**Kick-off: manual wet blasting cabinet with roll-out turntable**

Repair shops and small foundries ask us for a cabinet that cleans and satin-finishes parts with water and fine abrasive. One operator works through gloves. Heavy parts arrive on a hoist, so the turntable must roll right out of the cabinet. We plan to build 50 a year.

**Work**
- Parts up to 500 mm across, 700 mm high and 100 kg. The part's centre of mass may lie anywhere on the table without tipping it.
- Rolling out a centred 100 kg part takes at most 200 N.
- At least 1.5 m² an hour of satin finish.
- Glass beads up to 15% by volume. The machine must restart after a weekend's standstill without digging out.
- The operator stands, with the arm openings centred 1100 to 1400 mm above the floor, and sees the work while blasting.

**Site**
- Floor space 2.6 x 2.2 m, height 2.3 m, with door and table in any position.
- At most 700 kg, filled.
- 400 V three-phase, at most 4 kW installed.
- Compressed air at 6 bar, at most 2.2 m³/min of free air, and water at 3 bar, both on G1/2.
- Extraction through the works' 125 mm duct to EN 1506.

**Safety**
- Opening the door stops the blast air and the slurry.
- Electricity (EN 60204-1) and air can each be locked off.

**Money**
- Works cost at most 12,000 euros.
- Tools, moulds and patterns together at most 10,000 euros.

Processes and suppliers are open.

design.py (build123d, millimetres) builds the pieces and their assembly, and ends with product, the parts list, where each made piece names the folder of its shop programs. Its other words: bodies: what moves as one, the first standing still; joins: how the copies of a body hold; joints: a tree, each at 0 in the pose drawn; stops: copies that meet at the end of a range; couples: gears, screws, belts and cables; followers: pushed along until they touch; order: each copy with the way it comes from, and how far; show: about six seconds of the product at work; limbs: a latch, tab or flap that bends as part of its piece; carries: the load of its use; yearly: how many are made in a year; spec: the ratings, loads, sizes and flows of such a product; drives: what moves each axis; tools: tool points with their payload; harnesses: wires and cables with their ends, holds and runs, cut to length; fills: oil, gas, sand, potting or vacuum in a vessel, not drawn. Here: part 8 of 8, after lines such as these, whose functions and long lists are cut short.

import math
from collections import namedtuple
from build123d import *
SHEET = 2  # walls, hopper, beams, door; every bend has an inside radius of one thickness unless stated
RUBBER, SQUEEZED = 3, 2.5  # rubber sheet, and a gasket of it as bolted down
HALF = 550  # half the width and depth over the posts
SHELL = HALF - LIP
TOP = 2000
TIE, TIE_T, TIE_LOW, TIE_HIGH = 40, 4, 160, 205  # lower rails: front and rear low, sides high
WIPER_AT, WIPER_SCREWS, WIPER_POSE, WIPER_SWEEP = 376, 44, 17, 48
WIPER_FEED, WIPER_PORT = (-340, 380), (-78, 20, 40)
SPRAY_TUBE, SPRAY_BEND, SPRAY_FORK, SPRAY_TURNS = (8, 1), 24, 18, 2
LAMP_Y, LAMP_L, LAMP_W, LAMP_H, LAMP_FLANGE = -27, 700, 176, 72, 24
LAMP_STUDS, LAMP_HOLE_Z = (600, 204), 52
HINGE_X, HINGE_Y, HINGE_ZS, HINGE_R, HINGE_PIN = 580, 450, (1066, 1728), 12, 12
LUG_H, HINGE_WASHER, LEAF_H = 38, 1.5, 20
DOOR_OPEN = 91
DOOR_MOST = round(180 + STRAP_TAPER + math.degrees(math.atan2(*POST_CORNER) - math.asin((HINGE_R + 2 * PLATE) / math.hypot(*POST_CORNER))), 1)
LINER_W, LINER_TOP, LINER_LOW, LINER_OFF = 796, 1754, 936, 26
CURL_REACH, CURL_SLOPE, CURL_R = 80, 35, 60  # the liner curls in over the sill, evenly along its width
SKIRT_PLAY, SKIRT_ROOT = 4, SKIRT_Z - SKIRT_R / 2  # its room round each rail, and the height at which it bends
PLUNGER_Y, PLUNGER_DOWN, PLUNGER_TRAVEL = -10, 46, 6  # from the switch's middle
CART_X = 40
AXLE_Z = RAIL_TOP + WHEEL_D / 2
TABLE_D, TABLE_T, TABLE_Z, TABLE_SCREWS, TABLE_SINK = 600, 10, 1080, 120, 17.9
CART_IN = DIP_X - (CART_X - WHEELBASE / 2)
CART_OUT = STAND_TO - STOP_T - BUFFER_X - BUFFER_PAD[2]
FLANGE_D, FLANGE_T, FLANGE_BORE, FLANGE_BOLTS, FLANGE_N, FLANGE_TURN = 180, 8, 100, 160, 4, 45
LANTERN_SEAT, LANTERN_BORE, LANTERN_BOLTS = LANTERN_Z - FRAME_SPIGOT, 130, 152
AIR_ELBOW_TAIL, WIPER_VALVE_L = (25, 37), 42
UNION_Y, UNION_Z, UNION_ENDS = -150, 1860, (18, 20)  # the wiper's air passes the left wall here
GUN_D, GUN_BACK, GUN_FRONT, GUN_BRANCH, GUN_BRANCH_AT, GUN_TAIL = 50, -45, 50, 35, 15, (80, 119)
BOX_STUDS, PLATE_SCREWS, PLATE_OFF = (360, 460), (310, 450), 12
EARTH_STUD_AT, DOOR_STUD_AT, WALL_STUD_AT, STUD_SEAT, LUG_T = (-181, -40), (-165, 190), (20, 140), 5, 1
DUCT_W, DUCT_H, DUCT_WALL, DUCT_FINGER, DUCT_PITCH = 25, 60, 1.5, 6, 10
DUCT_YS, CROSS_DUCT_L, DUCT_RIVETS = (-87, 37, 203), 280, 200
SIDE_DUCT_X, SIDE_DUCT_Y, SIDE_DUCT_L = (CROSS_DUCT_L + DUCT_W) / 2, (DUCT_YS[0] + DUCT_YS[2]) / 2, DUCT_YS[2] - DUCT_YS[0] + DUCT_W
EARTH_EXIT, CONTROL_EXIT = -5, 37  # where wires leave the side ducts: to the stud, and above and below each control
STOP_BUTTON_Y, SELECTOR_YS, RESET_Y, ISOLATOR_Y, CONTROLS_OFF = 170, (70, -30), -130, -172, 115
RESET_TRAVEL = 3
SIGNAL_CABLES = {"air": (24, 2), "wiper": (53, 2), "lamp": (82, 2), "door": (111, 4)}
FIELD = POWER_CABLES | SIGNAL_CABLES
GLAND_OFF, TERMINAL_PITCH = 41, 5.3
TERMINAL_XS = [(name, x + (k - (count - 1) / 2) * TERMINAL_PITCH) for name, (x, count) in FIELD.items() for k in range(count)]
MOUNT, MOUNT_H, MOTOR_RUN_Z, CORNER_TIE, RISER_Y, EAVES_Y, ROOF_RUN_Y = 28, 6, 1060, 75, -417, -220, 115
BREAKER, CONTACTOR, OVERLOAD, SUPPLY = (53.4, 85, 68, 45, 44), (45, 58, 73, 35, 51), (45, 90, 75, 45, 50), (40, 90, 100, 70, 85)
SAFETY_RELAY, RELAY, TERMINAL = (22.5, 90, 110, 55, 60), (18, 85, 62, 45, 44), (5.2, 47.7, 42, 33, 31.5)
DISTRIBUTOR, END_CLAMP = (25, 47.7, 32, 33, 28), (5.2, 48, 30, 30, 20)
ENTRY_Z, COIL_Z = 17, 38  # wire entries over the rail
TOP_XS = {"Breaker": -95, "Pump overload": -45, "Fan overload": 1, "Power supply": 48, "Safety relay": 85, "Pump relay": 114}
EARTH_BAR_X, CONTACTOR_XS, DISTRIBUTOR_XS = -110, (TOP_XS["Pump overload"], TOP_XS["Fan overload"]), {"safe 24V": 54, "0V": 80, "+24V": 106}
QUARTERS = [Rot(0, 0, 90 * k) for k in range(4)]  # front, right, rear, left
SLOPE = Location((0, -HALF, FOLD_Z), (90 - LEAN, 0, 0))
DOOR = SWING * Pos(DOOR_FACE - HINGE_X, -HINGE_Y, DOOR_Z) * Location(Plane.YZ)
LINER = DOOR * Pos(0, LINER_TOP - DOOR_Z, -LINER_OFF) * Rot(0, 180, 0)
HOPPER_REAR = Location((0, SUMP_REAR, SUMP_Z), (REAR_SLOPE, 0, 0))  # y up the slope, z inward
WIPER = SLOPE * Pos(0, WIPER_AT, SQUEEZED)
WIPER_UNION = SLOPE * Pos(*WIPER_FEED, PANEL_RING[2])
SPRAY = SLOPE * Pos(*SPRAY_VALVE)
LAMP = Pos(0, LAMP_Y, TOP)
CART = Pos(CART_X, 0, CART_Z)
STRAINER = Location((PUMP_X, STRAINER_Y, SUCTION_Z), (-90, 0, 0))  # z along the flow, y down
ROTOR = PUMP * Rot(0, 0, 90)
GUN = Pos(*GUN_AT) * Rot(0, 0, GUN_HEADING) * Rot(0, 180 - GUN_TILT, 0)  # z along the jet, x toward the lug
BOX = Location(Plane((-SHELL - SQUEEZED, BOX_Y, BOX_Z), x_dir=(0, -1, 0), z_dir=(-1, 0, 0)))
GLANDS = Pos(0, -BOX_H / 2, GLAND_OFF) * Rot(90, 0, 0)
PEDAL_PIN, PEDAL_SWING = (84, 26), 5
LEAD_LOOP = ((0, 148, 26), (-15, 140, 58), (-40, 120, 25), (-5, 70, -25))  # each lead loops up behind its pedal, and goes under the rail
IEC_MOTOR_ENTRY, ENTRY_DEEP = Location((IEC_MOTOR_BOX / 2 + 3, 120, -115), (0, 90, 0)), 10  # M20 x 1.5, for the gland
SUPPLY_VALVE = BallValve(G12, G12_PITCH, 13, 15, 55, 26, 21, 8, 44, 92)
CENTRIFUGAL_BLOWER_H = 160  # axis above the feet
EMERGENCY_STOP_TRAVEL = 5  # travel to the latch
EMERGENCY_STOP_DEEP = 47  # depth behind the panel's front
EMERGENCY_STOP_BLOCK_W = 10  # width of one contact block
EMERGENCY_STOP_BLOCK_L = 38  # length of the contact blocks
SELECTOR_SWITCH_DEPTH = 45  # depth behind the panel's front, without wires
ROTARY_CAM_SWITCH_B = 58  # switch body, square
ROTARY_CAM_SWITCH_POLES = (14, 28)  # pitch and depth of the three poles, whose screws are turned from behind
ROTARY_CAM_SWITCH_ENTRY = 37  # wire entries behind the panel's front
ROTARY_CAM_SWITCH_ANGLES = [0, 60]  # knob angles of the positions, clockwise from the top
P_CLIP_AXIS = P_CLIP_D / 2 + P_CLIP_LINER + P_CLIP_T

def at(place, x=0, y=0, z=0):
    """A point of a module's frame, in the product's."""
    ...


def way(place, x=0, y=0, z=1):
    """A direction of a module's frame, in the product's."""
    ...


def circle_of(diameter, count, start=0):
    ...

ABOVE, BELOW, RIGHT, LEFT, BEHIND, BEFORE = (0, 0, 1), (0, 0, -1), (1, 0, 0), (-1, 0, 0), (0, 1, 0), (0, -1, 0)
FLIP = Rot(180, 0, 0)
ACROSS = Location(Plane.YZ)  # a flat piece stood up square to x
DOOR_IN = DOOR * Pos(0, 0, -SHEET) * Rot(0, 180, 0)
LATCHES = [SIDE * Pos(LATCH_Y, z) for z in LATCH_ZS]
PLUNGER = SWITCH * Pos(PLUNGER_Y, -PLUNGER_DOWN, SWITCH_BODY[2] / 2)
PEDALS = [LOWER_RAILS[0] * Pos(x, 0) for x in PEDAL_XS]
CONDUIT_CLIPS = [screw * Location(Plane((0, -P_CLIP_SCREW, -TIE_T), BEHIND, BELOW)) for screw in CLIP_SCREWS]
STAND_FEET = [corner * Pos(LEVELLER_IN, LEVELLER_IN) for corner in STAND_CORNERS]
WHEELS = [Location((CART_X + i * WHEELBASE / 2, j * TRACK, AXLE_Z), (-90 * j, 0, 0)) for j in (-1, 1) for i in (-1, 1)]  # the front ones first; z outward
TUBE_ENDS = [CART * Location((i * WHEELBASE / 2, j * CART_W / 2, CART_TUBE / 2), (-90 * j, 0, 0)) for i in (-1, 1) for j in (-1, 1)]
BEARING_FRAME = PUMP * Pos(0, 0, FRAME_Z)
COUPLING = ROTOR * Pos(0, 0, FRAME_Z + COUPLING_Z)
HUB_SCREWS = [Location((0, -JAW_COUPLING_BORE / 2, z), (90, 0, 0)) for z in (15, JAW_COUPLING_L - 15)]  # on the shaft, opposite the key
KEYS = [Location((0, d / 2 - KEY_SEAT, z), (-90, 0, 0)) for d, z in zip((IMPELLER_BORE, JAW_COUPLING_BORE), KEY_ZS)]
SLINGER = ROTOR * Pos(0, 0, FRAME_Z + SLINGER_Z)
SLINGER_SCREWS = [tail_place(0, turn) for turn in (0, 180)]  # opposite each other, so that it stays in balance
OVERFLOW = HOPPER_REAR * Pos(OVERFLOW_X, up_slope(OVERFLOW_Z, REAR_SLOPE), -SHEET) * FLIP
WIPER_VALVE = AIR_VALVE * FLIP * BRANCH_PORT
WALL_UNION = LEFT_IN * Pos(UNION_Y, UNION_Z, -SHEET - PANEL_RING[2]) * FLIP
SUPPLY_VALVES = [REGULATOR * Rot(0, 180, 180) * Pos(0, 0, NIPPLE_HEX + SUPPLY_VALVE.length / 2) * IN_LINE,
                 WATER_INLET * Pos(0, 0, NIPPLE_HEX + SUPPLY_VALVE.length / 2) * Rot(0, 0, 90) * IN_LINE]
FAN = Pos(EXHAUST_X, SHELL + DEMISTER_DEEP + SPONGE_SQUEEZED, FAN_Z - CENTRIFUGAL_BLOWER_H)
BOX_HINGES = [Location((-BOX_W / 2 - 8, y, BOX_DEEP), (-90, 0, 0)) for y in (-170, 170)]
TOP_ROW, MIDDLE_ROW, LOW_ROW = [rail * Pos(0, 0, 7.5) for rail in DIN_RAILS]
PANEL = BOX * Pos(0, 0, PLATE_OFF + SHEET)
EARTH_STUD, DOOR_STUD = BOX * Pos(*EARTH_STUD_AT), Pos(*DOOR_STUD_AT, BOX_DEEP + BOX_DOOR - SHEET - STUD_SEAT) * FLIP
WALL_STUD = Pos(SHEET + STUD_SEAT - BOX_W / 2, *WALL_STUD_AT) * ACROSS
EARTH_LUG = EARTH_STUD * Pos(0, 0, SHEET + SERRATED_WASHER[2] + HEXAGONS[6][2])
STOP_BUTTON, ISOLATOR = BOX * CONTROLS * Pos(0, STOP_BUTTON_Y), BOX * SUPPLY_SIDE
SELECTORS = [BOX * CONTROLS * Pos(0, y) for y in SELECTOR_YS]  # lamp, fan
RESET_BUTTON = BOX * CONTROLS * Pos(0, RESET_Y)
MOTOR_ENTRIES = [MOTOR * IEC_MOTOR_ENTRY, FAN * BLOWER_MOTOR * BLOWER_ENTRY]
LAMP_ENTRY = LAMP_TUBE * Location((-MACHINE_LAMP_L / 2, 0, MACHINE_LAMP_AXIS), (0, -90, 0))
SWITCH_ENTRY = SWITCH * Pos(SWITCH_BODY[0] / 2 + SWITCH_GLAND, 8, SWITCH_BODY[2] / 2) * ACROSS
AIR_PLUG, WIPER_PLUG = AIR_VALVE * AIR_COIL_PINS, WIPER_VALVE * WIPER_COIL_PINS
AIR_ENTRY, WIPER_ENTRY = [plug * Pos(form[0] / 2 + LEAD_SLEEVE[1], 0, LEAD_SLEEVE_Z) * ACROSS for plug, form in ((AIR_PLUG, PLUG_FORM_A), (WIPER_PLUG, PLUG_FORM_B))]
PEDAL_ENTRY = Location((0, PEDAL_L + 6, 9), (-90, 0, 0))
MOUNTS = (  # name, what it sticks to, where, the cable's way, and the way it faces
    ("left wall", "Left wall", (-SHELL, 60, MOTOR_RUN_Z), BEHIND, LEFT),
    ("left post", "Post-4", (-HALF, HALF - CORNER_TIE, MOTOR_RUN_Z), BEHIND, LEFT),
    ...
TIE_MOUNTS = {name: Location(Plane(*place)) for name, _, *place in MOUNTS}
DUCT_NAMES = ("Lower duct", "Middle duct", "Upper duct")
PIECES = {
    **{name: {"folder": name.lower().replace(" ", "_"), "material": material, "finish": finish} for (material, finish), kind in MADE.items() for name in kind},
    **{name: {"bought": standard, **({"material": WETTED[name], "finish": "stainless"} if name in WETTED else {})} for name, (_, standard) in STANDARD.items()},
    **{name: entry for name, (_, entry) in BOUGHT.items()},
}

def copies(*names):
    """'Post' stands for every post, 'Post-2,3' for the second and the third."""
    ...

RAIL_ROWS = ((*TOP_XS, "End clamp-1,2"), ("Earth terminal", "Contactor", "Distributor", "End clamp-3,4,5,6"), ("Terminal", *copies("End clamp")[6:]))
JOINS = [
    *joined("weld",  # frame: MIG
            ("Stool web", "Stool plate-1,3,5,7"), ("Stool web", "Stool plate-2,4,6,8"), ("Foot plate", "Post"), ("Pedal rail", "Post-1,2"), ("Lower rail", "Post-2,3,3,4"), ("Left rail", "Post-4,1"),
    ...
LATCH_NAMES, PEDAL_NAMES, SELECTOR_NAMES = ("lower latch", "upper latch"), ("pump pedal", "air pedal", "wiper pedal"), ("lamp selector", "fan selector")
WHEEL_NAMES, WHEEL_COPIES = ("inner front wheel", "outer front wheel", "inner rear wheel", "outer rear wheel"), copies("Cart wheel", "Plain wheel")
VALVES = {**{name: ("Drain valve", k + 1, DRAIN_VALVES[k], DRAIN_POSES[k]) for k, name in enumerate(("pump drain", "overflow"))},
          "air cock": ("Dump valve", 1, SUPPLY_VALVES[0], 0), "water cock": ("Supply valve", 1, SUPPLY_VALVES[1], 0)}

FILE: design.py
BODIES = {
    "frame": copies("Post"),
    "door": copies("Door pan", "Short retainer", "Long retainer", "Door seal", "Door end seal", "Liner hook", "Liner deflector", "Door liner", "Liner strip", "Liner rivet", "Switch tab", "Hinge leaf"),
    **{name: [f"Latch-{k}"] for k, name in enumerate(LATCH_NAMES, 1)},
    "plunger": copies("Switch plunger"),
    "cart": copies("Cart cross tube", "Tube plug", "Cart long tube", "Axle", "Cart tongue", "Cart handle", "Wheel bearing inner", "Axle circlip", "Spindle plate", "Table spindle",
                   "Spindle bolt", "Cart buffer", "Buffer pad", "Table bearing inner", "Table spacer", "Spindle circlip"),
    **{name: copies(WHEEL_COPIES[k - 1], f"Wheel bearing outer-{2 * k - 1},{2 * k}", f"Wheel seal-{k}", f"Wheel cap-{k}") for k, name in enumerate(WHEEL_NAMES, 1)},
    "turntable": copies("Table hub", "Table seal", "Table bearing outer", "Hub ring", "Turntable", "Table screw", "Table mat"),
    "pump": copies("Pump shaft", "Pump bearing inner", "Key", "Slinger", "Slinger screw", "Impeller hub", "Impeller plate", "Impeller", "Impeller washer", "Impeller bolt",
                   "Coupling pump hub", "Coupling spider", "Coupling motor hub", "Hub screw", "Pump motor shaft"),
    "fan": copies("Fan wheel"),
    "wiper": copies("Wiper spindle", "Wiper arm", "Wiper blade"),
    "spray knob": copies("Spray stem", "Spray knob"),
    **{name: [f"Pedal treadle-{k}"] for k, name in enumerate(PEDAL_NAMES, 1)},
    **{name: [f"{valve} handle-{k}"] for name, (valve, k, *_) in VALVES.items()},
    "box door": copies("Control box door", "Earth washer-3", "Earth nut-3"),
    "isolator": copies("Isolator knob"),
    "stop button": copies("Stop button head"),
    "reset button": copies("Reset cap"),
    **{name: [f"Selector handle-{k}"] for k, name in enumerate(SELECTOR_NAMES, 1)},
}


def joint(name, kind, place, span=None, on="frame", **more):
    """The body of this name, moving about or along z of the place."""
    return {"name": name, "type": kind, "on": on, "moves": name, "at": at(place), "axis": way(place), **({"range": list(span)} if span else {}), **more}


UNLATCHED = dict.fromkeys(LATCH_NAMES, -90)
JOINTS = [
    joint("door", "hinge", Pos(HINGE_X, HINGE_Y, HINGE_ZS[0] + LUG_H), (-DOOR_OPEN, DOOR_MOST - DOOR_OPEN), after=UNLATCHED, lifts_off=True, holds_by="hand"),
    *[joint(name, "hinge", LATCHES[k - 1], holds_by=[f"Latch spring-{k}", f"Latch-{k}"]) for k, name in enumerate(LATCH_NAMES, 1)],
    joint("plunger", "slide", Pos(*at(PLUNGER)), (0, PLUNGER_TRAVEL)),
    joint("cart", "slide", Pos(CART_X, 0, AXLE_Z) * ACROSS, (CART_IN, CART_OUT), lifts_off=True),
    *[joint(name, "hinge", wheel, on="cart") for name, wheel in zip(WHEEL_NAMES, WHEELS)],
    joint("turntable", "hinge", CART, on="cart"),
    joint("pump", "hinge", BEARING_FRAME * FLIP),
    joint("fan", "hinge", FAN * Location((0, 0, CENTRIFUGAL_BLOWER_H), (90, 0, 0))),
    joint("wiper", "hinge", WIPER, (-WIPER_SWEEP - WIPER_POSE, WIPER_SWEEP - WIPER_POSE)),
    joint("spray knob", "hinge", SPRAY, (0, 360 * SPRAY_TURNS), holds_by=["Spray stem-1", "Spray valve-1"]),  # the needle also rises on its thread
    *[joint(name, "hinge", pedal * Pos(0, *PEDAL_PIN) * ACROSS, (0, PEDAL_SWING)) for name, pedal in zip(PEDAL_NAMES, PEDALS)],
    *[joint(name, "hinge", place * FLIP, (-pose, 90 - pose), holds_by=[f"{valve} handle-{k}", f"{valve}-{k}"]) for name, (valve, k, place, pose) in VALVES.items()],
    joint("box door", "hinge", BOX * BOX_HINGES[0] * FLIP, (0, 120), lifts_off=True, holds_by="hand"),
    joint("isolator", "hinge", ISOLATOR * FLIP, ROTARY_CAM_SWITCH_ANGLES),
    joint("stop button", "slide", STOP_BUTTON * FLIP, (0, EMERGENCY_STOP_TRAVEL)),  # it latches in, and is twisted to let go
    joint("reset button", "slide", RESET_BUTTON * FLIP, (0, RESET_TRAVEL)),
    *[joint(name, "hinge", selector * FLIP, (0, 90)) for name, selector in zip(SELECTOR_NAMES, SELECTORS)],
]

# Order of assembly
# Screws, nuts and pipe fittings are turned in along their way; anaerobic sealant closes each pipe thread, and keeps the fitting's direction

SIDES = (BEFORE, RIGHT, BEHIND, LEFT)
OUTSIDE, INSIDE = way(SLOPE), way(SLOPE, z=-1)


def put(names, side=None, travel=60, **more):
    """One step: the pieces, parted by ' + ', come from that side."""
    return {"put": [names] if names.startswith("@") else copies(*names.split(" + ")), **({"from": side, "travel": travel} if side else {}), **more}


def each(name, sides, travel=60):
    return [put(copy, side, travel) for copy, side in zip(copies(name), sides)]


def group(name, *steps):
    return {"group": name, "steps": list(steps)}


def nuts_on(studs, side, travel=60):
    return [put(f"Stud washer-{studs}", side, travel), put(f"Stud nut-{studs}", side, travel)]


def lay_hose(name, clips):
    """The hose is led along its way and pushed over its tails; the clips are opened, and drawn up round it."""
    return [put(name, in_place="threaded"), put(clips, in_place="opened")]


def screw_clip(k, clip):
    return [put(f"Conduit clip-{k} + Clip liner-{k}", BELOW), put(f"Clip washer-{k}", way(clip, 1, 0, 0), 20), put(f"Clip screw-{k}", ABOVE, 20), put(f"Clip nut-{k}", BELOW)]


def bearing(name, k):
    return f"{name} bearing inner-{k} + {name} bearing outer-{k}"


ORDER = [
    put("Stool plate-1,3,5,7"), put("Stool web", ABOVE), put("Stool plate-2,4,6,8", ABOVE),
    group("front", put("Front panel"), put("Glove collar + Spray lug + Post liner", BEHIND), *each("Cheek", (LEFT, RIGHT))),
    group("door sill", put("Door sill"), put("Sill pad", LEFT)),
    group("gun holder", put("Gun bracket"), put("Gun rod", BEHIND)),
    *[group(f"hinge {k}", put(f"Hinge lug-{k}"), put(f"Hinge pin-{k}", ABOVE)) for k in (1, 2)],
    group("baffle", put("Demister baffle"), put("Pad frame", BEHIND)),
    *[group(f"post {k}", put(f"Post-{k}"), put(f"Lifting boss-{k}", ABOVE)) for k in range(1, 5)],
    group("roof", put("Roof"), put("Short stud-1,2,3,4 + Roof rib + Vent baffle + Hose hanger", BELOW)),
    group("door frame", put("Door frame"), put("Bearer pad-3,4", LEFT), put("Door stop", RIGHT)),
    group("demister", put("Demister box"), put("Weld stud-9,10,11,12,13,14,15,16", BEFORE, 240), put("@baffle", BEFORE, 200), put("Fan shelf", BEHIND)),
    group("deck", put("Pump deck"), *each("Deck gusset", (LEFT, RIGHT))),
    group("cabinet",
          put("Rear wall"), put("Slurry socket + Exhaust hood", BEFORE), put("Weld stud-1,2,3,4", BEHIND),
          put("Left wall", LEFT), put("Service socket + Bearer pad-1,2 + Short stud-5,6,7,8,9,10 + Earth stud", RIGHT), put("Weld stud-5,6,7,8", LEFT),
          put("Bearer + Ledge", RIGHT), put("@door frame", RIGHT), put("Front frame", BEFORE), put("Rinse holster", BEHIND), put("Inner rail", RIGHT, 1100), put("Inner stop", ABOVE),
          put("Hopper rear", BELOW), put("Intake pipe", BEFORE), put("Agitator bracket", BEFORE), put("Stilling box", way(HOPPER_REAR)), put("Overflow pipe + Suction pipe", way(OVERFLOW)), put("Suction flange", BEHIND),
          put("Hopper front", BELOW), put("Hopper right", RIGHT), put("Sump wall", LEFT), put("Hopper left", BELOW), put("Sump floor", BELOW), put("Sump socket", BELOW),
          *[put(f"@post {k}", way(quarter, -1, -1, 0), 200) for k, quarter in enumerate(QUARTERS, 1)], put("Lower rail-1 + Left rail", BELOW, 150), put("Pedal rail + Lower rail-2", BELOW, 100), put("Foot plate", BELOW),
          put("Apron", BEFORE), put("@door sill", RIGHT), *each("Sill", SIDES[2:]), *each("Top beam", SIDES[1:]), put("@front", ABOVE, 1000), put("@gun holder", path=[(60, 250, 0), (0, 0, 800)]),
          put("@roof", ABOVE, 120), put("Header", BEFORE, 150), put("Jamb rim + Middle rim", RIGHT), put("Head rim + Corner rim", RIGHT),
          put("@hinge 1", RIGHT), put("@hinge 2", RIGHT), put("Latch pivot + Switch pad", RIGHT),
          put("Pump upright", BEHIND), put("Pump cross bar", BEHIND), put("@deck", BEHIND), put("@demister", BEHIND)),
    put("@cabinet", ABOVE, 100), put("Sump lining", in_place="poured"), put("Plug ring", BELOW), put("Sump plug", BELOW),
    put("Nameplate", BEFORE), put("Nameplate rivet", BEFORE), put("Hinge washer", ABOVE),
    put("Curtain strip-3", BEFORE, 200), put("Curtain-1", BEFORE), put("Curtain strip-1", BEFORE, 200), *nuts_on("1,2,3,4", BEFORE, 200),
    put("Curtain strip-4", RIGHT), put("Curtain-2", RIGHT), put("Curtain strip-2", RIGHT), *nuts_on("5,6,7,8", RIGHT),

    put("Window gasket + Lamp gasket", in_place="wound"),  # each is pushed over its opening's edge, and takes its filler strip after the glass
    put("Window glass", OUTSIDE), put("Lamp glass", ABOVE),
    group("tube", put("Lamp tube + Lamp caps"), *each("Lamp clamp", (LEFT, RIGHT), 80)),
    group("lamp", put("Lamp housing"), *each("Lamp end", (LEFT, RIGHT)), put("Lamp grommet", LEFT), put("@tube", BELOW, 100), put("Lamp screw", ABOVE), put("Lamp nut", BELOW, 100)),
    put("Wiper gasket", OUTSIDE, 40), put("Wiper motor + Wiper spindle", OUTSIDE, 40), put("Wiper screw", INSIDE), put("Wiper arm + Wiper blade", INSIDE, 200),
    *each("Panel ring-1,2", (OUTSIDE, LEFT)), *each("Wiper union", (OUTSIDE, LEFT)), *each("Panel nut-1,2", (INSIDE, RIGHT)),
    group("spray", put("Spray pipe"), put("Spray plug", LEFT), put("Spray valve + Spray stem", way(SLOPE, 0, -1, 0)), put("Panel ring-3", OUTSIDE)),
    put("@spray", INSIDE, 200), put("Panel nut-3", OUTSIDE), put("Spray knob", OUTSIDE),

    group("strainer", put("Strainer body"), put("Strainer seat", BEHIND, 100), put("Strainer branch", ABOVE), put("Branch flange", ABOVE), put("Strainer flange", BEFORE),
          put("Strainer end", BEHIND), put("Strainer spigot", BEHIND), put("Suction stud", BEFORE, 20), put("Flange gasket", BEFORE)),
    group("screen", put("Strainer cover"), put("Strainer screen", BELOW)),
    put("@strainer", BEHIND), *each("Suction nut", [BEFORE] * FLANGE_N, 20), put("Cover gasket", ABOVE), put("@screen", ABOVE, 205), put("Cover bolt", ABOVE, 30),
    group("rotor", put("Pump shaft"), put(bearing("Pump", 1), BELOW, 760), put(bearing("Pump", 2), ABOVE, 100), put("Key", way(ROTOR * KEYS[0]))),
    group("pump head", put("Bearing frame"), put("Pump seal", BELOW), put("Preload spring", ABOVE, 320), put("@rotor", ABOVE, 1050), put("Slinger", BELOW, 720),
          *each("Slinger screw", [way(SLINGER * screw) for screw in SLINGER_SCREWS], 20), put("Bearing cap", ABOVE, 170), put("Cap screw", ABOVE, 170),
          put("Coupling pump hub", ABOVE, 150), put("Hub screw-1", way(COUPLING * HUB_SCREWS[0]), 30), put("Coupling spider", ABOVE, 120), put("Lantern", ABOVE, 120),
          *[put(screw, path=[(0, 0, -30), way(place, 100, 0, 0)]) for screw, place in zip(copies("Lantern screw"), circle_of(LANTERN_BOLTS, 4))]),
    group("motor", put("Pump motor + Pump motor cowl + Pump motor shaft"), put("Coupling motor hub", BELOW), put("Hub screw-2", way(COUPLING * HUB_SCREWS[1]), 30)),
    group("impeller", put("Impeller hub"), put("Impeller plate", ABOVE), put("Impeller", in_place="poured")),
    group("pump", put("Pump body"), put("Volute lining", in_place="poured"), put("@pump head", ABOVE, 750), put("@impeller", BELOW), put("Impeller washer", BELOW), put("Impeller bolt", BELOW),
          put("Pump gasket", BELOW), put("Pump cover", BELOW), put("Casing bolt", BELOW), put("Drain nipple", LEFT), put("Drain valve-1 + Drain valve handle-1", LEFT),
          put("Slurry elbow-3", BEHIND)),
    put("Inlet hose", BEHIND), put("@pump", BEHIND, 300), put("Deck bolt", ABOVE), put("Deck washer", BELOW), put("Deck nut", BELOW), put("Inlet clip", in_place="opened"),
    put("@motor", ABOVE, 100), *each("Motor washer", [ABOVE] * 4, 20), put("Motor bolt", ABOVE, 32),
    put("Drain valve-2 + Drain valve handle-2", way(OVERFLOW), 25), put("Overflow tail", way(OVERFLOW), 25),
    group("stack", put("Stack flange"), put("Exhaust stack", ABOVE), put("Fan guard", ABOVE)),
    group("blower", put("Fan scroll + Fan motor + Fan wheel"), put("@stack", ABOVE), put("Guard screw", ABOVE), *each("Guard nut", [BELOW] * 4, 12)),
    group("hatch", put("Demister hatch"), put("Pad keeper", BEFORE)),
    put("Mist pad", BEHIND, 160), put("Hatch gasket + Fan gasket", BEHIND), put("@hatch", BEHIND, 120), *nuts_on("9,10,11,12,13,14,15,16", BEHIND),
    put("@blower", BEHIND), put("Fan washer", ABOVE, 25), put("Fan bolt", ABOVE, 25), put("Fan nut", BELOW),

    *[group(f"tee {k}", put(f"Tee nipple-{k} + Tail sleeve-{2 * k - 1},{2 * k}"), put(tee, in_place="poured")) for k, tee in enumerate(("Slurry tee", "Riser tee"), 1)],
    *[put(fitting, path=[(0, -200, 0), (0, 0, -150)]) for fitting in ("@tee 1", "Slurry elbow-1")], put("@tee 2", BEHIND), put("Slurry elbow-2", BEHIND),
    *[group(f"agitator {k}", put(f"Agitator-{k}"), put(f"Agitator jet-{k}", ABOVE, 100)) for k in (1, 2)], put("@agitator 1", ABOVE, 600), put("@agitator 2", ABOVE, 600),
    put("Agitator nut", path=[(0, 0, -40), (0, -60, 0), (0, 0, 650)]),
    group("gun", put("Nose sleeve + Jet bush + Screw bush + Tail sleeve-5"), put("Gun body", in_place="poured"),
          put("Air jet", way(GUN, z=-1), 100), put("Blast nozzle", way(GUN)), put("Nozzle nut", way(GUN), 80)),
    put("@gun", way(GUN, 0, 1, 0)), put("Thumb screw", way(GUN), 30),
    *[put(fittings, path=[(60, 0, 0), (0, -100, -150)]) for fittings in ("Check valve + Water tee", "Air hose elbow")], put("Supply nipple-2", LEFT), put("Supply valve + Supply valve handle", LEFT),
    group("air train", put("Filter regulator"), put("Supply nipple-1", BEHIND), put("Branch nipple", BEFORE), put("Wiper valve", ABOVE),
          put("Air valve", BEFORE), put("Air elbow", BEFORE), put("Dump valve + Dump valve handle", BEHIND)),
    put("@air train", LEFT), *nuts_on("25", LEFT, 100), *[put(f"Stud {piece}-26", path=[(-17, 0, 0), (0, 0, 50)]) for piece in ("washer", "nut")],
    *lay_hose("Riser hose", "Slurry clip-1,2"), *lay_hose("Link hose", "Slurry clip-3,4"), *lay_hose("Blast hose", "Slurry clip-5,6"),
    put("Rear floor", path=[(0, 0, 100), (0, -300, 0)]), *lay_hose("Left agitator hose", "Slurry clip-7,8"), *lay_hose("Right agitator hose", "Slurry clip-9,10"),
    *lay_hose("Air hose", "Air clip"), *lay_hose("Spray hose", "Water clip-3,4"), put("Rinse gun", path=[(0, 0, 60), (0, 60, 0), (0, 0, -100)]), *lay_hose("Rinse hose", "Water clip-1,2"),
    put("Front floor", path=[(0, 0, 100), (0, 300, 0)]), put("Middle floor", ABOVE, 130), put("Floor mat", ABOVE, 100),
    put("Left glove + Right glove", in_place="threaded"), put("Glove band", in_place="opened"),  # each cuff is stretched over its collar

    *each("Tie mount", [facing for *_, facing in MOUNTS]),
    group("panel", put("Mounting plate"), put("DIN rail", LEFT), put("Rail screw", LEFT), put("Rail nut", RIGHT),
          put(" + ".join(DUCT_NAMES), LEFT), put("Mains duct + Control duct", LEFT), put("Duct rivet", LEFT, 20),
          *[put(device, LEFT) for row in RAIL_ROWS for device in copies(*row)]),
    put("Box seal", LEFT), put("Control box", LEFT), *nuts_on("21,22,23,24", LEFT, 200), *[put(f"Earth {piece}-{k}", LEFT, 200) for k in (1, 2) for piece in ("washer", "nut")],
    put("@panel", LEFT, 200), put("Plate screw", LEFT, 200),
    put("Stop button body + Stop button head", BEFORE), put("Selector head + Selector handle", BEFORE), put("Reset head + Reset cap", BEFORE),
    put("Stop button nut + Selector nut + Reset nut", BEHIND, 20), put("Stop button contacts + Selector contacts + Reset contacts", BEHIND, 10),
    put("Isolator body", BEFORE, 10), put("Isolator plate + Isolator knob", BEHIND), put("Isolator screw", BEHIND),
    put("Supply gland + Power gland + Signal gland", BELOW), *each("Motor gland", [way(entry) for entry in MOTOR_ENTRIES], 20), put("Power gland nut + Signal gland nut", ABOVE, 15),
    put("Air valve plug", way(AIR_PLUG), 20), put("Wiper valve plug", way(WIPER_PLUG), 20),
    put("Pedal base + Pedal treadle", ABOVE), put("Pedal screw", BELOW), put("Switch strip", BEHIND), put("Door switch + Switch plunger", RIGHT), put("Switch screw", RIGHT),
    *[step for k, clip in enumerate(CONDUIT_CLIPS, 1) for step in screw_clip(k, clip)],
    put("@lamp", ABOVE), *nuts_on("17,18,19,20", ABOVE),
    put("Earth washer-4", BEFORE, 20), put("Earth nut-4", BEFORE, 20),
    group("box door", put("Control box door"), put("Earth washer-3", RIGHT), put("Earth nut-3", RIGHT)), put("@box door", ABOVE),

    group("door", put("Door pan"), put("Short retainer + Long retainer + Liner hook", way(DOOR_IN)), put("Liner deflector", way(DOOR_IN)), put("Hinge leaf", way(DOOR)), put("Switch tab", ABOVE),
          put("Door seal", way(DOOR_IN)), put("Door end seal", way(DOOR_IN))),
    group("liner", put("Liner strip-1"), put("Door liner", way(DOOR)), put("Liner strip-2", way(DOOR)), put("Liner rivet", way(LINER))),
    put("@door", ABOVE, 30), put("@liner", path=[(0, 0, 14.5), way(LINER, z=40)]),
    put("Latch spring", RIGHT), put("Latch", RIGHT), put("Latch washer", RIGHT), put("Latch screw", RIGHT),

    group("stand", put("Stand inner end"), *each("Stand side", SIDES[::2]), put("Stand outer end", RIGHT), put("Stand leg", BELOW), put("Long tie", BELOW, 200), put("Short tie", BELOW, 200),
          put("Stand foot", BELOW), put("Stand rail", ABOVE), put("End stop", ABOVE), put("Stand sleeve-1,2", LEFT), put("Levelling screw", BELOW, 70),
          *[put(nut, path=[(0, 0, 50), way(foot, 60, 60, 0)]) for nut, foot in zip(copies("Levelling nut"), STAND_FEET)]),
    put("Packing-1,2", ABOVE), put("Packing-3,4", ABOVE), put("@stand", RIGHT), put("Stand sleeve-3,4", RIGHT), put("Stand washer", RIGHT), put("Stand bolt", RIGHT, 100),

    *[group(name, put(copy), put(bearing("Wheel", 2 * k - 1), way(wheel, z=-1)), put(bearing("Wheel", 2 * k), way(wheel)), put(f"Wheel seal-{k}", way(wheel, z=-1)))
      for k, (name, copy, wheel) in enumerate(zip(WHEEL_NAMES, WHEEL_COPIES, WHEELS), 1)],
    group("hub", put("Table hub"), put(bearing("Table", 1), BELOW), put("Table seal", BELOW), put("Table spacer", ABOVE), put(bearing("Table", 2), ABOVE)),
    group("cart", put("Cart cross tube-1"), put("Cart long tube", RIGHT), put("Cart cross tube-2", RIGHT), put("Axle + Spindle plate", BELOW), put("Cart tongue + Cart buffer", RIGHT), put("Cart handle", ABOVE),
          *each("Tube plug", [way(end) for end in TUBE_ENDS]), put("Buffer pad", RIGHT),
          *[put(f"@{name}", way(wheel)) for name, wheel in zip(WHEEL_NAMES, WHEELS)], *each("Axle circlip", map(way, WHEELS)), *each("Wheel cap", map(way, WHEELS)),
          put("Table spindle", ABOVE), put("Spindle bolt", BELOW), put("@hub", ABOVE, 90),
          put("Spindle circlip", ABOVE), put("Hub ring", ABOVE), put("Turntable", ABOVE), put("Table screw", ABOVE), put("Table mat", ABOVE)),
    put("@cart", path=[(1000, 0, 0), (0, 0, 100)]),
]

# Wiring
# Supplies: 400 V three-phase from the works, 9 A, through isolator and breaker; 24 V from the supply in the box, which limits it to 2.5 A; air, 6 bar, and water, 3 bar, at their G1/2 cocks.
# Pump motor, 5.9 A: protection switch and first contactor, cable 4 x 1.5. Fan motor, 1 A: protection switch and second contactor, cable 4 x 1.5.
# Lamp, 0.7 A: first selector, cable 2 x 0.5. Air valve, 0.35 A: second pedal behind the safety relay, cable 2 x 0.5. Wiper valve, 0.15 A: third pedal, cable 2 x 0.5.
# Door switch: both contacts to the safety relay's guard input, cable 4 x 0.5. Pedals: pump relay, air valve and wiper, a lead 2 x 0.25 each.
# The stop button drops both of the relay's outputs. They return only when the reset button is pressed with the fan's contactor proved open; so too after a loss of mains.
# The first output feeds the fan selector, so that the fan draws on while the door is open. The second, the safe 24 V for pedals and pump relay, also needs the door shut
# and the pump's contactor proved open. After switching on, the relay must see the door switch work once, which shows up a stuck plunger.

MOTOR_CORES = (("U", "brown"), ("V", "black"), ("W", "grey"))
DOOR_CORES = (("S31", "brown"), ("S32", "white"), ("S41", "blue"), ("S42", "black"))
END_LENGTHS, CORNER_CUT = {"ferrule": 5, "ring M6": 11}, 2  # what a wire's end takes of its way, and what each rounded corner saves


def terminal_end(cable, skip=0, count=None, side=-1):
    """The ferrules of a cable under its group of terminals, or those of the box's own wires above it."""
    first = [name for name, _ in TERMINAL_XS].index(cable) + skip
    xs = [x for _, x in TERMINAL_XS[first:first + (count or FIELD[cable][1])]]
    return ferrules(f"Terminal-{first + 1 + len(xs) // 2}", LOW_ROW * Pos(sum(xs) / len(xs), 0, ENTRY_Z), side * TERMINAL[1] / 2, TERMINAL_PITCH)


def ferrules(copy, place, off, pitch):
    """A row of ferrules along x of a place, so far above or below it."""
    return {"on": copy, "by": "ferrule", "at": at(place, 0, off), "out": way(place, 0, math.copysign(1, off), 0), "row": way(place, 1, 0, 0), "pitch": pitch, "fitted_in_place": True}


def both_sides(name, copy, place, height, pitch):
    return {f"{name} {side}": ferrules(copy, place, sign * height / 2, pitch) for side, sign in (("top", 1), ("foot", -1))}


def on_panel(point):
    return tuple(round(v, 2) for v in at(PANEL.inverse(), *point))

def in_ducts(name, side, level, ends, wires, asides):
    """A harness whose trunk lies in the duct at one side, with a limb in each cross duct and a tail to each end.

    level: its height over the plate; asides: for the ends that aren't on a rail, the trunk's stop and the way from there.
    """
    def duct_at(point):
        return f"{name} duct-1" if point in trunk else f"{DUCT_NAMES[DUCT_YS.index(point[1])]}-1"

    trunk_x = side * SIDE_DUCT_X
    trunk = [(trunk_x, y, level) for y in TRUNK_STOPS]
    routes = [trunk, *[[trunk[stop], *points, end] for end, (stop, *points) in asides.items()]]
    for end in [end for end in ends if end not in asides]:
        x, y, z = on_panel(ends[end]["at"])
        duct_y = min(DUCT_YS, key=lambda duct_y: abs(duct_y - y))
        limb = [(trunk_x - side * off, duct_y, level) for off in LIMB_STOPS if off < abs(trunk_x - x) - DUCT_W / 2]
        routes.append([min(trunk, key=lambda stop: abs(stop[1] - duct_y)), *limb, (x, duct_y + math.copysign(6, y - duct_y), z), end])
    next_to = {}
    for a, b in [pair for route in routes for pair in [*zip(route, route[1:]), *zip(route[1:], route)]]:
        next_to.setdefault(a, {})[b] = True
    forks = {point: f"fork {k}" for k, point in enumerate([point for point in next_to if len(next_to[point]) > 2], 1)}
    runs = []
    for fork, onward in [(fork, onward) for fork in forks for onward in next_to[fork]]:
        stretch = [fork, onward]
        while len(next_to[stretch[-1]]) == 2:
            stretch += [point for point in next_to[stretch[-1]] if point != stretch[-2]]
        last = stretch[-1]
        if last in ends or last > fork:
            points = [ends[last]["at"] if point in ends else at(PANEL, *point) for point in stretch]
            length = round(sum(map(math.dist, points, points[1:])) - CORNER_CUT * len(points[1:-1]) - (END_LENGTHS[ends[last]["by"]] if last in ends else 0))
            duct = {"in": duct_at(fork)} if last in forks and duct_at(last) == duct_at(fork) else {}
            runs.append({"via": [forks[fork], length, *points[1:-1], forks.get(last, last)], "dressed": True, **duct})
    holds = {fork: {"at": at(PANEL, *point), "along": ABOVE if point in trunk else BEFORE} for point, fork in forks.items()}
    return {"name": name, "after": "Isolator screw-1", "ends": ends, "holds": holds, "runs": runs, "wires": wires}


def phases(nets, start, end, size, amps):
    return [[net, f"{start}.{pin}", f"{end}.{pin}", f"{size} mm2 black", amps] for pin, net in enumerate(nets, 1)]


def lines(word):
    return [f"L{k} {word}".strip() for k in (1, 2, 3)]


def starter_link(name, amps):
    """From a protection switch straight across the duct to its contactor."""
    ends = {"switch": RAIL_ENDS[f"{name} overload foot"], "contactor": RAIL_ENDS[f"{name} contactor top"]}
    return {"name": f"{name.title()} starter", "after": "Isolator screw-1", "ends": ends, "runs": [{"via": ["switch", math.dist(*[end["at"] for end in ends.values()]) - 2 * END_LENGTHS["ferrule"], "contactor"], "dressed": True}],
            "wires": phases(lines(name), "switch", "contactor", 1.5, amps)}


def gland_hold(cable):
    gland = copies("Supply gland", "Power gland", "Signal gland")[list(FIELD).index(cable)]
    return {"by": gland, "at": under_gland(cable, 8), "along": ABOVE}


def under_gland(cable, drop):
    return at(BOX * GLANDS, FIELD[cable][0], 0, drop)


def mount_holds(bundle, *names):
    return {name: {"tie": f"Tie mount-{list(TIE_MOUNTS).index(name) + 1}", "at": at(TIE_MOUNTS[name], z=MOUNT_H + bundle / 2), "along": way(TIE_MOUNTS[name], 1, 0, 0)} for name in names}


def lead(copy, place, by="lead"):
    return {"on": copy, "by": by, "at": at(place), "out": way(place)}


def cable(kind, d, start, end, amps, *cores):
    return {"kind": kind, "d": d, "from": start, "to": end, "cores": [[net, str(pin), str(pin), colour, amps] for pin, (net, colour) in enumerate(cores, 1)]}


def motor_cable(name, amps):
    return cable("4x1.5 cable", 8, f"{name} terminals", name, amps, *[(f"{name} {phase}", colour) for phase, colour in MOTOR_CORES], ("PE", "green-yellow"))


def air_tube(name, first, last, length, *through):
    return {"name": name, "ends": {"in": lead(*first, "fitting"), "out": lead(*last, "fitting")}, "runs": [["in", length, *through, "out"]],
            "cables": [{"kind": "red PU hose 6x4", "d": 6, "from": "in", "to": "out"}]}


TRUNK_STOPS, LIMB_STOPS = (-65, 15, 105, 180), (12, 30, 80, 130)  # where wires leave the bundles: heights, and distances from the trunk
TOP_ENTRIES = ((BREAKER, 17.8, ENTRY_Z), (OVERLOAD, 14, ENTRY_Z), (OVERLOAD, 14, ENTRY_Z), (SUPPLY, 7.5, COIL_Z), (SAFETY_RELAY, 5, COIL_Z), (RELAY, 5, COIL_Z))  # device, pitch, tier
RAIL_ENDS = {name: end for ends in (
    *[both_sides(name.lower(), f"{name}-1", TOP_ROW * Pos(x, 0, z), device[1], pitch) for (name, x), (device, pitch, z) in zip(TOP_XS.items(), TOP_ENTRIES)],
    *[both_sides(f"{name} contactor", f"Contactor-{k + 1}", MIDDLE_ROW * Pos(CONTACTOR_XS[k], 0, ENTRY_Z), CONTACTOR[1], 9) for k, name in enumerate(("pump", "fan"))],
    *[both_sides(f"{name} coil", f"Contactor-{k + 1}", MIDDLE_ROW * Pos(CONTACTOR_XS[k], 0, COIL_Z), CONTACTOR[1], 9) for k, name in enumerate(("pump", "fan"))],
    *[both_sides(net, f"Distributor-{k}", MIDDLE_ROW * Pos(x, 0, ENTRY_Z), DISTRIBUTOR[1], TERMINAL_PITCH) for k, (net, x) in enumerate(DISTRIBUTOR_XS.items(), 1)],
    both_sides("earth", "Earth terminal-1", MIDDLE_ROW * Pos(EARTH_BAR_X, 0, ENTRY_Z), DISTRIBUTOR[1], TERMINAL_PITCH),
    {name: terminal_end(name, side=1) for name in FIELD},
    {name: terminal_end("pedals", 2 * k, 2, side=1) for k, name in enumerate(PEDAL_NAMES)},
    both_sides("stop", "Stop button contacts-1", STOP_BUTTON * Pos(0, 0, 8 - EMERGENCY_STOP_DEEP), EMERGENCY_STOP_BLOCK_L, EMERGENCY_STOP_BLOCK_W),
    *[both_sides(name, f"Selector contacts-{k + 1}", SELECTORS[k] * Pos(0, 0, 8 - SELECTOR_SWITCH_DEPTH), 40, 5) for k, name in enumerate(SELECTOR_NAMES)],
    both_sides("isolator", "Isolator body-1", ISOLATOR * Pos(0, 0, -ROTARY_CAM_SWITCH_ENTRY), ROTARY_CAM_SWITCH_B, ROTARY_CAM_SWITCH_POLES[0]),
    both_sides("reset", "Reset contacts-1", RESET_BUTTON * Pos(0, 0, 8 - SELECTOR_SWITCH_DEPTH), 40, 5),
    both_sides("guard", "Safety relay-1", TOP_ROW * Pos(TOP_XS["Safety relay"], 0, ENTRY_Z), SAFETY_RELAY[1], 5),
    {"cabinet": {"on": "Earth stud-1", "by": "ring M6", "at": at(EARTH_LUG), "out": ABOVE, "row": LEFT}}) for name, end in ends.items()}
MAINS_WIRES = [
    *phases(lines(""), "supply", "isolator foot", 2.5, 9), *phases(lines("switched"), "isolator top", "breaker foot", 2.5, 9),
    *phases(lines("fused"), "breaker top", "pump overload top", 2.5, 9), *phases(lines("fused"), "pump overload top", "fan overload top", 1.5, 1.5),
    ["L1 fused", "fan overload top.1", "power supply top.1", "1.5 mm2 black", 0.5], ["N", "supply.4", "power supply top.2", "1.5 mm2 blue", 0.5],
    *[wire for name, amps in (("pump", 5.9), ("fan", 1)) for wire in phases([f"{name} {phase}" for phase, _ in MOTOR_CORES], f"{name} contactor foot", name, 1.5, amps)],
    *[["PE", f"earth {way_in}", end, f"{size} mm2 green-yellow"] for way_in, end, size in (
        ("foot.1", "supply.5", 2.5), ("foot.2", "pump.4", 1.5), ("foot.3", "fan.4", 1.5), ("top.1", "cabinet.1", 2.5), ("top.2", "power supply top.3", 1.5))],
]
CONTROL_WIRES = [[net, start, end, "0.5 mm2 " + ("white" if net == "0V" else "blue"), amps] for net, start, end, amps in (
    ("+24V", "power supply foot.1", "+24V top.1", 1.8), ("+24V", "+24V top.2", "safety relay top.1", 1.1),
    ("+24V", "+24V top.4", "lamp selector top.1", 0.7), ("lamp", "lamp selector foot.1", "lamp.1", 0.7),
    ("0V", "power supply foot.2", "0V top.1", 1.8), ("0V", "0V top.2", "fan coil top.2", 0.5), ("0V", "fan coil top.2", "pump coil top.2", 0.25),
    ("0V", "0V top.3", "pump relay foot.1", 0.05), ("0V", "0V top.4", "safety relay foot.1", 0.1),
    ("0V", "0V foot.1", "air.2", 0.35), ("0V", "0V foot.2", "wiper.2", 0.15), ("0V", "0V foot.3", "lamp.2", 0.7),
    ("S11", "safety relay top.3", "stop top.1", 0.05), ("S12", "stop foot.1", "safety relay foot.3", 0.05),
    ("S21", "safety relay top.4", "stop top.2", 0.05), ("S22", "stop foot.2", "safety relay foot.4", 0.05),
    *[(net, f"guard foot.{pin}", f"door.{pin}", 0.05) for pin, (net, _) in enumerate(DOOR_CORES, 1)],
    ("+24V", "+24V top.3", "reset top.1", 0.05), ("reset", "reset foot.1", "fan coil foot.1", 0.05), ("proved reset", "fan coil foot.2", "safety relay top.2", 0.05),
    ("+24V", "+24V foot.4", "pump coil foot.1", 0.05), ("feedback", "pump coil foot.2", "guard top.2", 0.05),
    ("safe 24V", "safety relay foot.2", "safe 24V top.1", 1), ("safe 24V", "safe 24V top.2", "pump relay top.1", 0.3), ("fan 24V", "guard top.1", "fan selector top.1", 0.25),
    *[("safe 24V", f"safe 24V foot.{k}", f"{name}.1", 0.35) for k, name in enumerate(PEDAL_NAMES, 1)],
    ("pump", "pump pedal.2", "pump relay top.2", 0.05), ("air", "air pedal.2", "air.1", 0.35), ("wiper", "wiper pedal.2", "wiper.1", 0.15),
    ("pump coil", "pump relay foot.2", "pump coil top.1", 0.25), ("fan coil", "fan selector foot.1", "fan coil top.1", 0.25))]
BESIDE, CONTROLS_Z, MAINS_LEVEL, CONTROL_LEVEL = -EARTH_STUD_AT[0], CONTROLS_OFF - PLATE_OFF - SHEET, 24.5, 45.5
ISOLATOR_X = on_panel(RAIL_ENDS["isolator top"]["at"])[0]


def ends_of(wires):
    return {name: RAIL_ENDS[name] for wire in wires for name in [pin.rpartition(".")[0] for pin in wire[1:3]]}


def to_control(name, y, *stops):
    """Out of the duct's far side, and up to both ends of a contact block in the wall."""
    x = on_panel(RAIL_ENDS[f"{name} top"]["at"])[0]
    exits = {f"{name} top": y + CONTROL_EXIT, f"{name} foot": y - CONTROL_EXIT}
    return {end: (stop, (SIDE_DUCT_X + 4, y, CONTROL_LEVEL), (BESIDE, y, CONTROL_LEVEL), (BESIDE, y, CONTROLS_Z), (x, y, CONTROLS_Z)) for (end, y), stop in zip(exits.items(), stops)}


HARNESSES = [
    in_ducts("Mains", -1, MAINS_LEVEL, ends_of(MAINS_WIRES), MAINS_WIRES, {
        "isolator foot": (0, (-SIDE_DUCT_X, -110, 12), (ISOLATOR_X, ISOLATOR_Y - 62, 16), (ISOLATOR_X, ISOLATOR_Y - 62, CONTROLS_Z)),
        "isolator top": (0, (-SIDE_DUCT_X, ISOLATOR_Y + 62, MAINS_LEVEL), (ISOLATOR_X, ISOLATOR_Y + 62, CONTROLS_Z)),
        "cabinet": (0, (-SIDE_DUCT_X - 4, EARTH_EXIT, MAINS_LEVEL), (-BESIDE, EARTH_EXIT, MAINS_LEVEL), (-BESIDE, EARTH_EXIT, -4))}),
    in_ducts("Control", 1, CONTROL_LEVEL, ends_of(CONTROL_WIRES), CONTROL_WIRES,
             to_control("stop", STOP_BUTTON_Y, 3, 2) | to_control("lamp selector", SELECTOR_YS[0], 1, 1) | to_control("fan selector", SELECTOR_YS[1], 0, 1)
             | to_control("reset", RESET_Y, 0, 0)),
    {"name": "Door bond",
     "ends": {"box": {"on": "Control box-1", "by": "ring M6", "at": at(BOX * WALL_STUD), "out": ABOVE, "row": BEFORE},
              "door": {"on": "Control box door-1", "by": "ring M6", "at": at(BOX * DOOR_STUD), "out": BELOW, "row": RIGHT}},
     "runs": [["box", 185, at(BOX, -160, 100, 140), "door"]], "wires": [["PE", "box.1", "door.1", "2.5 mm2 green-yellow flex"]]},
    starter_link("pump", 5.9),
    starter_link("fan", 1),
    {"name": "Supply", "after": "Signal gland nut-1",
     "ends": {"terminals": terminal_end("supply"), "works": {"by": "open", "at": (-SHELL - GLAND_OFF - 60, 560, 1000), "out": BEFORE}},
     "holds": {"gland": gland_hold("supply")},
     "runs": [["terminals", 85, "gland", 770, under_gland("supply", 80), "works"]],
     "cables": [cable("5x2.5 cable", 10.6, "terminals", "works", 9, ("L1", "brown"), ("L2", "black"), ("L3", "grey"), ("N", "blue"), ("PE", "green-yellow"))]},
    {"name": "Motors", "after": "Signal gland nut-1",
     "ends": {"pump terminals": terminal_end("pump"), "fan terminals": terminal_end("fan"),
              **{name: lead(f"{name.title()} motor-1", entry * Pos(0, 0, -ENTRY_DEEP)) for name, entry in zip(("pump", "fan"), MOTOR_ENTRIES)}},
     "holds": {"pump gland": gland_hold("pump"), "fan gland": gland_hold("fan"), **mount_holds(16, "left wall", "left post", "rear post"), **mount_holds(8, "rear wall", "fan riser", "demister"),
               **{f"motor gland {k}": {"by": f"Motor gland-{k}", "at": at(entry, z=15), "along": way(entry)} for k, entry in enumerate(MOTOR_ENTRIES, 1)}},
     "runs": [["pump terminals", 87, "pump gland", 315, under_gland("pump", 110), "left wall", 430, "left post", 190, (-HALF - 12, HALF + 12, MOTOR_RUN_Z), "rear post"],
              ["fan terminals", 87, "fan gland", 355, under_gland("fan", 120), "left wall"],
              ["rear post", 430, "rear wall", 470, "motor gland 1", 25, "pump"],
              ["rear post", 330, (-395, 555, 1130), "fan riser", 362, "demister", 420, "motor gland 2", 25, "fan"]],
     "cables": [motor_cable("pump", 5.9), motor_cable("fan", 1)]},
    {"name": "Roof", "after": "Switch screw-1",
     "ends": {**{f"{name} terminals": terminal_end(name) for name in SIGNAL_CABLES}, "lamp": lead("Lamp caps-1", LAMP_ENTRY, "screw"), "door": lead("Door switch-1", SWITCH_ENTRY),
              "air": lead("Air valve plug-1", AIR_ENTRY), "wiper": lead("Wiper valve plug-1", WIPER_ENTRY)},
     "holds": {**{f"{name} gland": gland_hold(name) for name in SIGNAL_CABLES}, **mount_holds(13, "wall foot", "wall head", "top beam", "roof left", "roof middle", "roof right"),
               **mount_holds(10, "valves")},
     "runs": [*[[f"{name} terminals", 90, f"{name} gland", length, under_gland(name, drop), "wall foot"]
                for name, length, drop in (("door", 215, 70), ("lamp", 265, 85), ("wiper", 315, 98), ("air", 365, 110))],
              {"via": ["wall foot", 503, "wall head"], "cover": "ties"},
              ["wall head", 370, (-HALF, -380, 1745), (-HALF - 10, -250, 1800), "top beam", 185, (-HALF - 5, EAVES_Y + 5, TOP + 15), "roof left", 275, at(LAMP, -LAMP_L / 2, 0, LAMP_HOLE_Z), "lamp"],
              ["wall head", 295, (-SHELL - 12, -370, 1735), "valves", 292, "air"], ["valves", 425, (-SHELL - 70, 0, 1760), (-SHELL - 145, 120, 1785), "wiper"],
              {"via": ["roof left", 400, (-405, 30, TOP + 11), (-335, 105, TOP + 11), "roof middle", 452, "roof right", 385, (HALF - 100, 95, TOP + 46), (HALF - 5, 82, TOP + 40), (HALF + 21, 84, TOP + 5), "door"], "cover": "conduit 7"}],
     "cables": [*[cable("2x0.5 cable", 5, f"{name} terminals", name, amps, (name, "brown"), ("0V", "blue")) for name, amps in (("lamp", 0.7), ("air", 0.35), ("wiper", 0.15))],
                cable("4x0.5 cable", 5.7, "door terminals", "door", 0.05, *DOOR_CORES)]},
    {"name": "Pedals", "after": "Switch screw-1",
     "ends": {**{f"{name} terminals": terminal_end("pedals", 2 * k, 2) for k, name in enumerate(PEDAL_NAMES)},
              **{name: lead(f"Pedal base-{k + 1}", PEDALS[k] * PEDAL_ENTRY) for k, name in enumerate(PEDAL_NAMES)}},
     "holds": {"gland": gland_hold("pedals"), "mouth": {"at": under_gland("pedals", 150), "along": ABOVE}, **mount_holds(19, "wall low", "sill", "leg"),
               **mount_holds(9, *[f"pedal {k}" for k in range(len(PEDALS))]),
               **{f"clip {k}": {"by": f"Clip liner-{k}", "at": at(clip, z=P_CLIP_AXIS), "along": way(clip, 0, 1, 0)} for k, clip in enumerate(CONDUIT_CLIPS, 1)}},
     "runs": [*[[name, 305, *[at(pedal, *point) for point in LEAD_LOOP], f"pedal {k}"] for k, (name, pedal) in enumerate(zip(PEDAL_NAMES, PEDALS))],
              ["pedal 2", 105, "pedal 1", 105, "pedal 0", 108, "clip 1"],
              {"via": ["clip 1", 330.5, "clip 2", 238, (-452, -462, TIE_LOW - 22), "clip 3", 325.5, "clip 4", 370.5, "clip 5",
                       485, (-448, 400, 225), (-545, 405, 350), "leg", 392, "sill", 335, "wall low", 365, "mouth"], "cover": "conduit 14"},
              ["mouth", 150, "gland"], *[["gland", 90, f"{name} terminals"] for name in PEDAL_NAMES]],
     "cables": [cable("2x0.25 white cable", 4.2, f"{name} terminals", name, 0.35, ("safe 24V", "brown"), (name.split()[0], "white")) for name in PEDAL_NAMES]},
    air_tube("Wiper feed", ("Wiper valve-1", WIPER_VALVE * Pos(0, 0, WIPER_VALVE_L)), ("Wiper union-2", WALL_UNION * Pos(0, 0, UNION_ENDS[0])), 415,
             (-600, 100, 1905), (-620, -60, UNION_Z)),
    air_tube("Wiper link", *[(f"Wiper union-{k}", union * FLIP * Pos(0, 0, UNION_ENDS[1])) for k, union in ((2, WALL_UNION), (1, WIPER_UNION))], 375),
    air_tube("Wiper tube", ("Wiper union-1", WIPER_UNION * Pos(0, 0, UNION_ENDS[0])), ("Wiper motor-1", WIPER * Location(WIPER_PORT, (0, -90, 0))), 300),
]

product = {
    "name": "Wet blasting cabinet with roll-out turntable",
    "yearly": 50,
    "pieces": PIECES,
    "bodies": BODIES,
    "joins": JOINS,
    "joints": JOINTS,
    "stops": [
        {"joint": "door", "at": -DOOR_OPEN, "between": ["Door seal-1", "Jamb rim-1"]},
        {"joint": "door", "at": DOOR_MOST - DOOR_OPEN, "between": ["Hinge leaf-1", "Post-3"]},
        {"joint": "cart", "at": CART_IN, "between": ["Cart wheel-1", "Inner stop-1"]},
        {"joint": "cart", "at": CART_OUT, "between": ["Buffer pad-1", "End stop-1"]},
    ],
    # Outside the chamber the wheels roll on the stand's rails
    "couples": [{"follows": name, "drive": "cart", "friction": True, "between": [WHEEL_COPIES[k], f"Inner rail-{1 + k // 2}"]} for k, name in enumerate(WHEEL_NAMES)],
    "followers": [{"joint": "plunger", "between": ["Switch plunger-1", "Switch tab-1"], "toward": -1},
                  {"joint": "liner skirt", "between": copies("Door liner", "Stand rail", "Inner rail", "Middle rim", "Corner rim", "Door frame"), "toward": -1}],
    # Rails and rim brush the skirt back, and it springs straight again. It bends in a curve, and trails the other way as the door opens
    "limbs": [{"name": "liner skirt", "of": "Door liner-1", "box": [(-LINER_W, LINER_LOW - LINER_TOP - 1, CURL_REACH - 1), (LINER_W, SKIRT_ROOT - LINER_TOP, CURL_REACH + RUBBER + 1)],
               "at": at(LINER, 0, SKIRT_ROOT - LINER_TOP, CURL_REACH + RUBBER / 2), "axis": way(LINER, 1, 0, 0), "range": [0, 90]}],
    "drives": [
        {"joint": "pump", "by": ["Pump motor-1", "Pump motor shaft-1"], "rated": 9.9, "peak": 28, "speed": 2890 * 6, "brake": False},
        {"joint": "fan", "by": ["Fan motor-1", "Fan wheel-1"], "rated": 1.26, "peak": 2.9, "speed": 2800 * 6, "brake": False},
        {"joint": "wiper", "by": ["Wiper motor-1", "Wiper spindle-1"], "rated": 5, "peak": 5, "speed": 144, "brake": False},
    ],
    "tools": [{"on": "Turntable-1", "at": (CART_X, 0, TABLE_Z + TABLE_T), "payload_kg": 100}],
    "carries": [{"on": ["Turntable-1"], "newtons": 1000}],
    "fills": [{"in": "Sump floor-1", "of": "water", "litres": 55}],  # it carries 15% of abrasive
    "harnesses": HARNESSES,
    "order": ORDER,
    "show": [
        {"move": {"cart": CART_OUT - 50, **UNLATCHED}, "seconds": 1.2},
        {"move": {"turntable": 120}, "seconds": 0.6},
        {"move": {"cart": 0}, "seconds": 1.2},
        {"move": {"door": -DOOR_OPEN}, "seconds": 1},
        {"move": {**dict.fromkeys(LATCH_NAMES, 0), "isolator": 60, **dict.fromkeys(SELECTOR_NAMES, 90)}, "seconds": 0.5},
        {"light": True, "seconds": 0.2},
        {"move": {"reset button": RESET_TRAVEL}, "seconds": 0.2},
        {"move": {**dict.fromkeys(PEDAL_NAMES, PEDAL_SWING), "spray knob": 180, "reset button": 0}, "seconds": 0.3},
        {"move": {"pump": 1080, "fan": 2160, "turntable": 240, "wiper": -WIPER_SWEEP - WIPER_POSE}, "seconds": 1, "steady": True},
        {"move": {"pump": 2160, "fan": 4320, "turntable": 360, "wiper": WIPER_SWEEP - WIPER_POSE}, "seconds": 1, "steady": True},
    ],
    "spec": {
        "size": [2332, 1775, 2076],
        "grams": 535000,
        "volts": 400,
        "watts": 3500,  # the motors' ratings and the 24 V supply
        "mates": [["Dump valve-1", "G1/2 port"], ["Supply valve-1", "G1/2 port"], ["Drain valve-1", "G1 port"], ["Lantern-1", "IEC 100 B5 bell"]],
        "loads": [{"joint": "pump", "newton_metres": 20}, {"in": "Pump body-1", "bar": 3.5}, {"on": "Cart handle-1", "newtons": 200, "way": RIGHT}],
        "flows": [
            {"of": "air", "bar": 6, "in": at(SUPPLY_VALVES[0], SUPPLY_VALVE.length / 2 - 3), "out": at(GUN, z=GUN_FRONT - 7), "open": {"air cock": 0}, "shut": {"air cock": 90}, "bore": 5},
            {"of": "water", "bar": 3.5, "in": at(STRAINER, z=-15), "out": at(GUN, z=GUN_FRONT + 55), "bore": 4},  # the slurry
        ],
    },
}
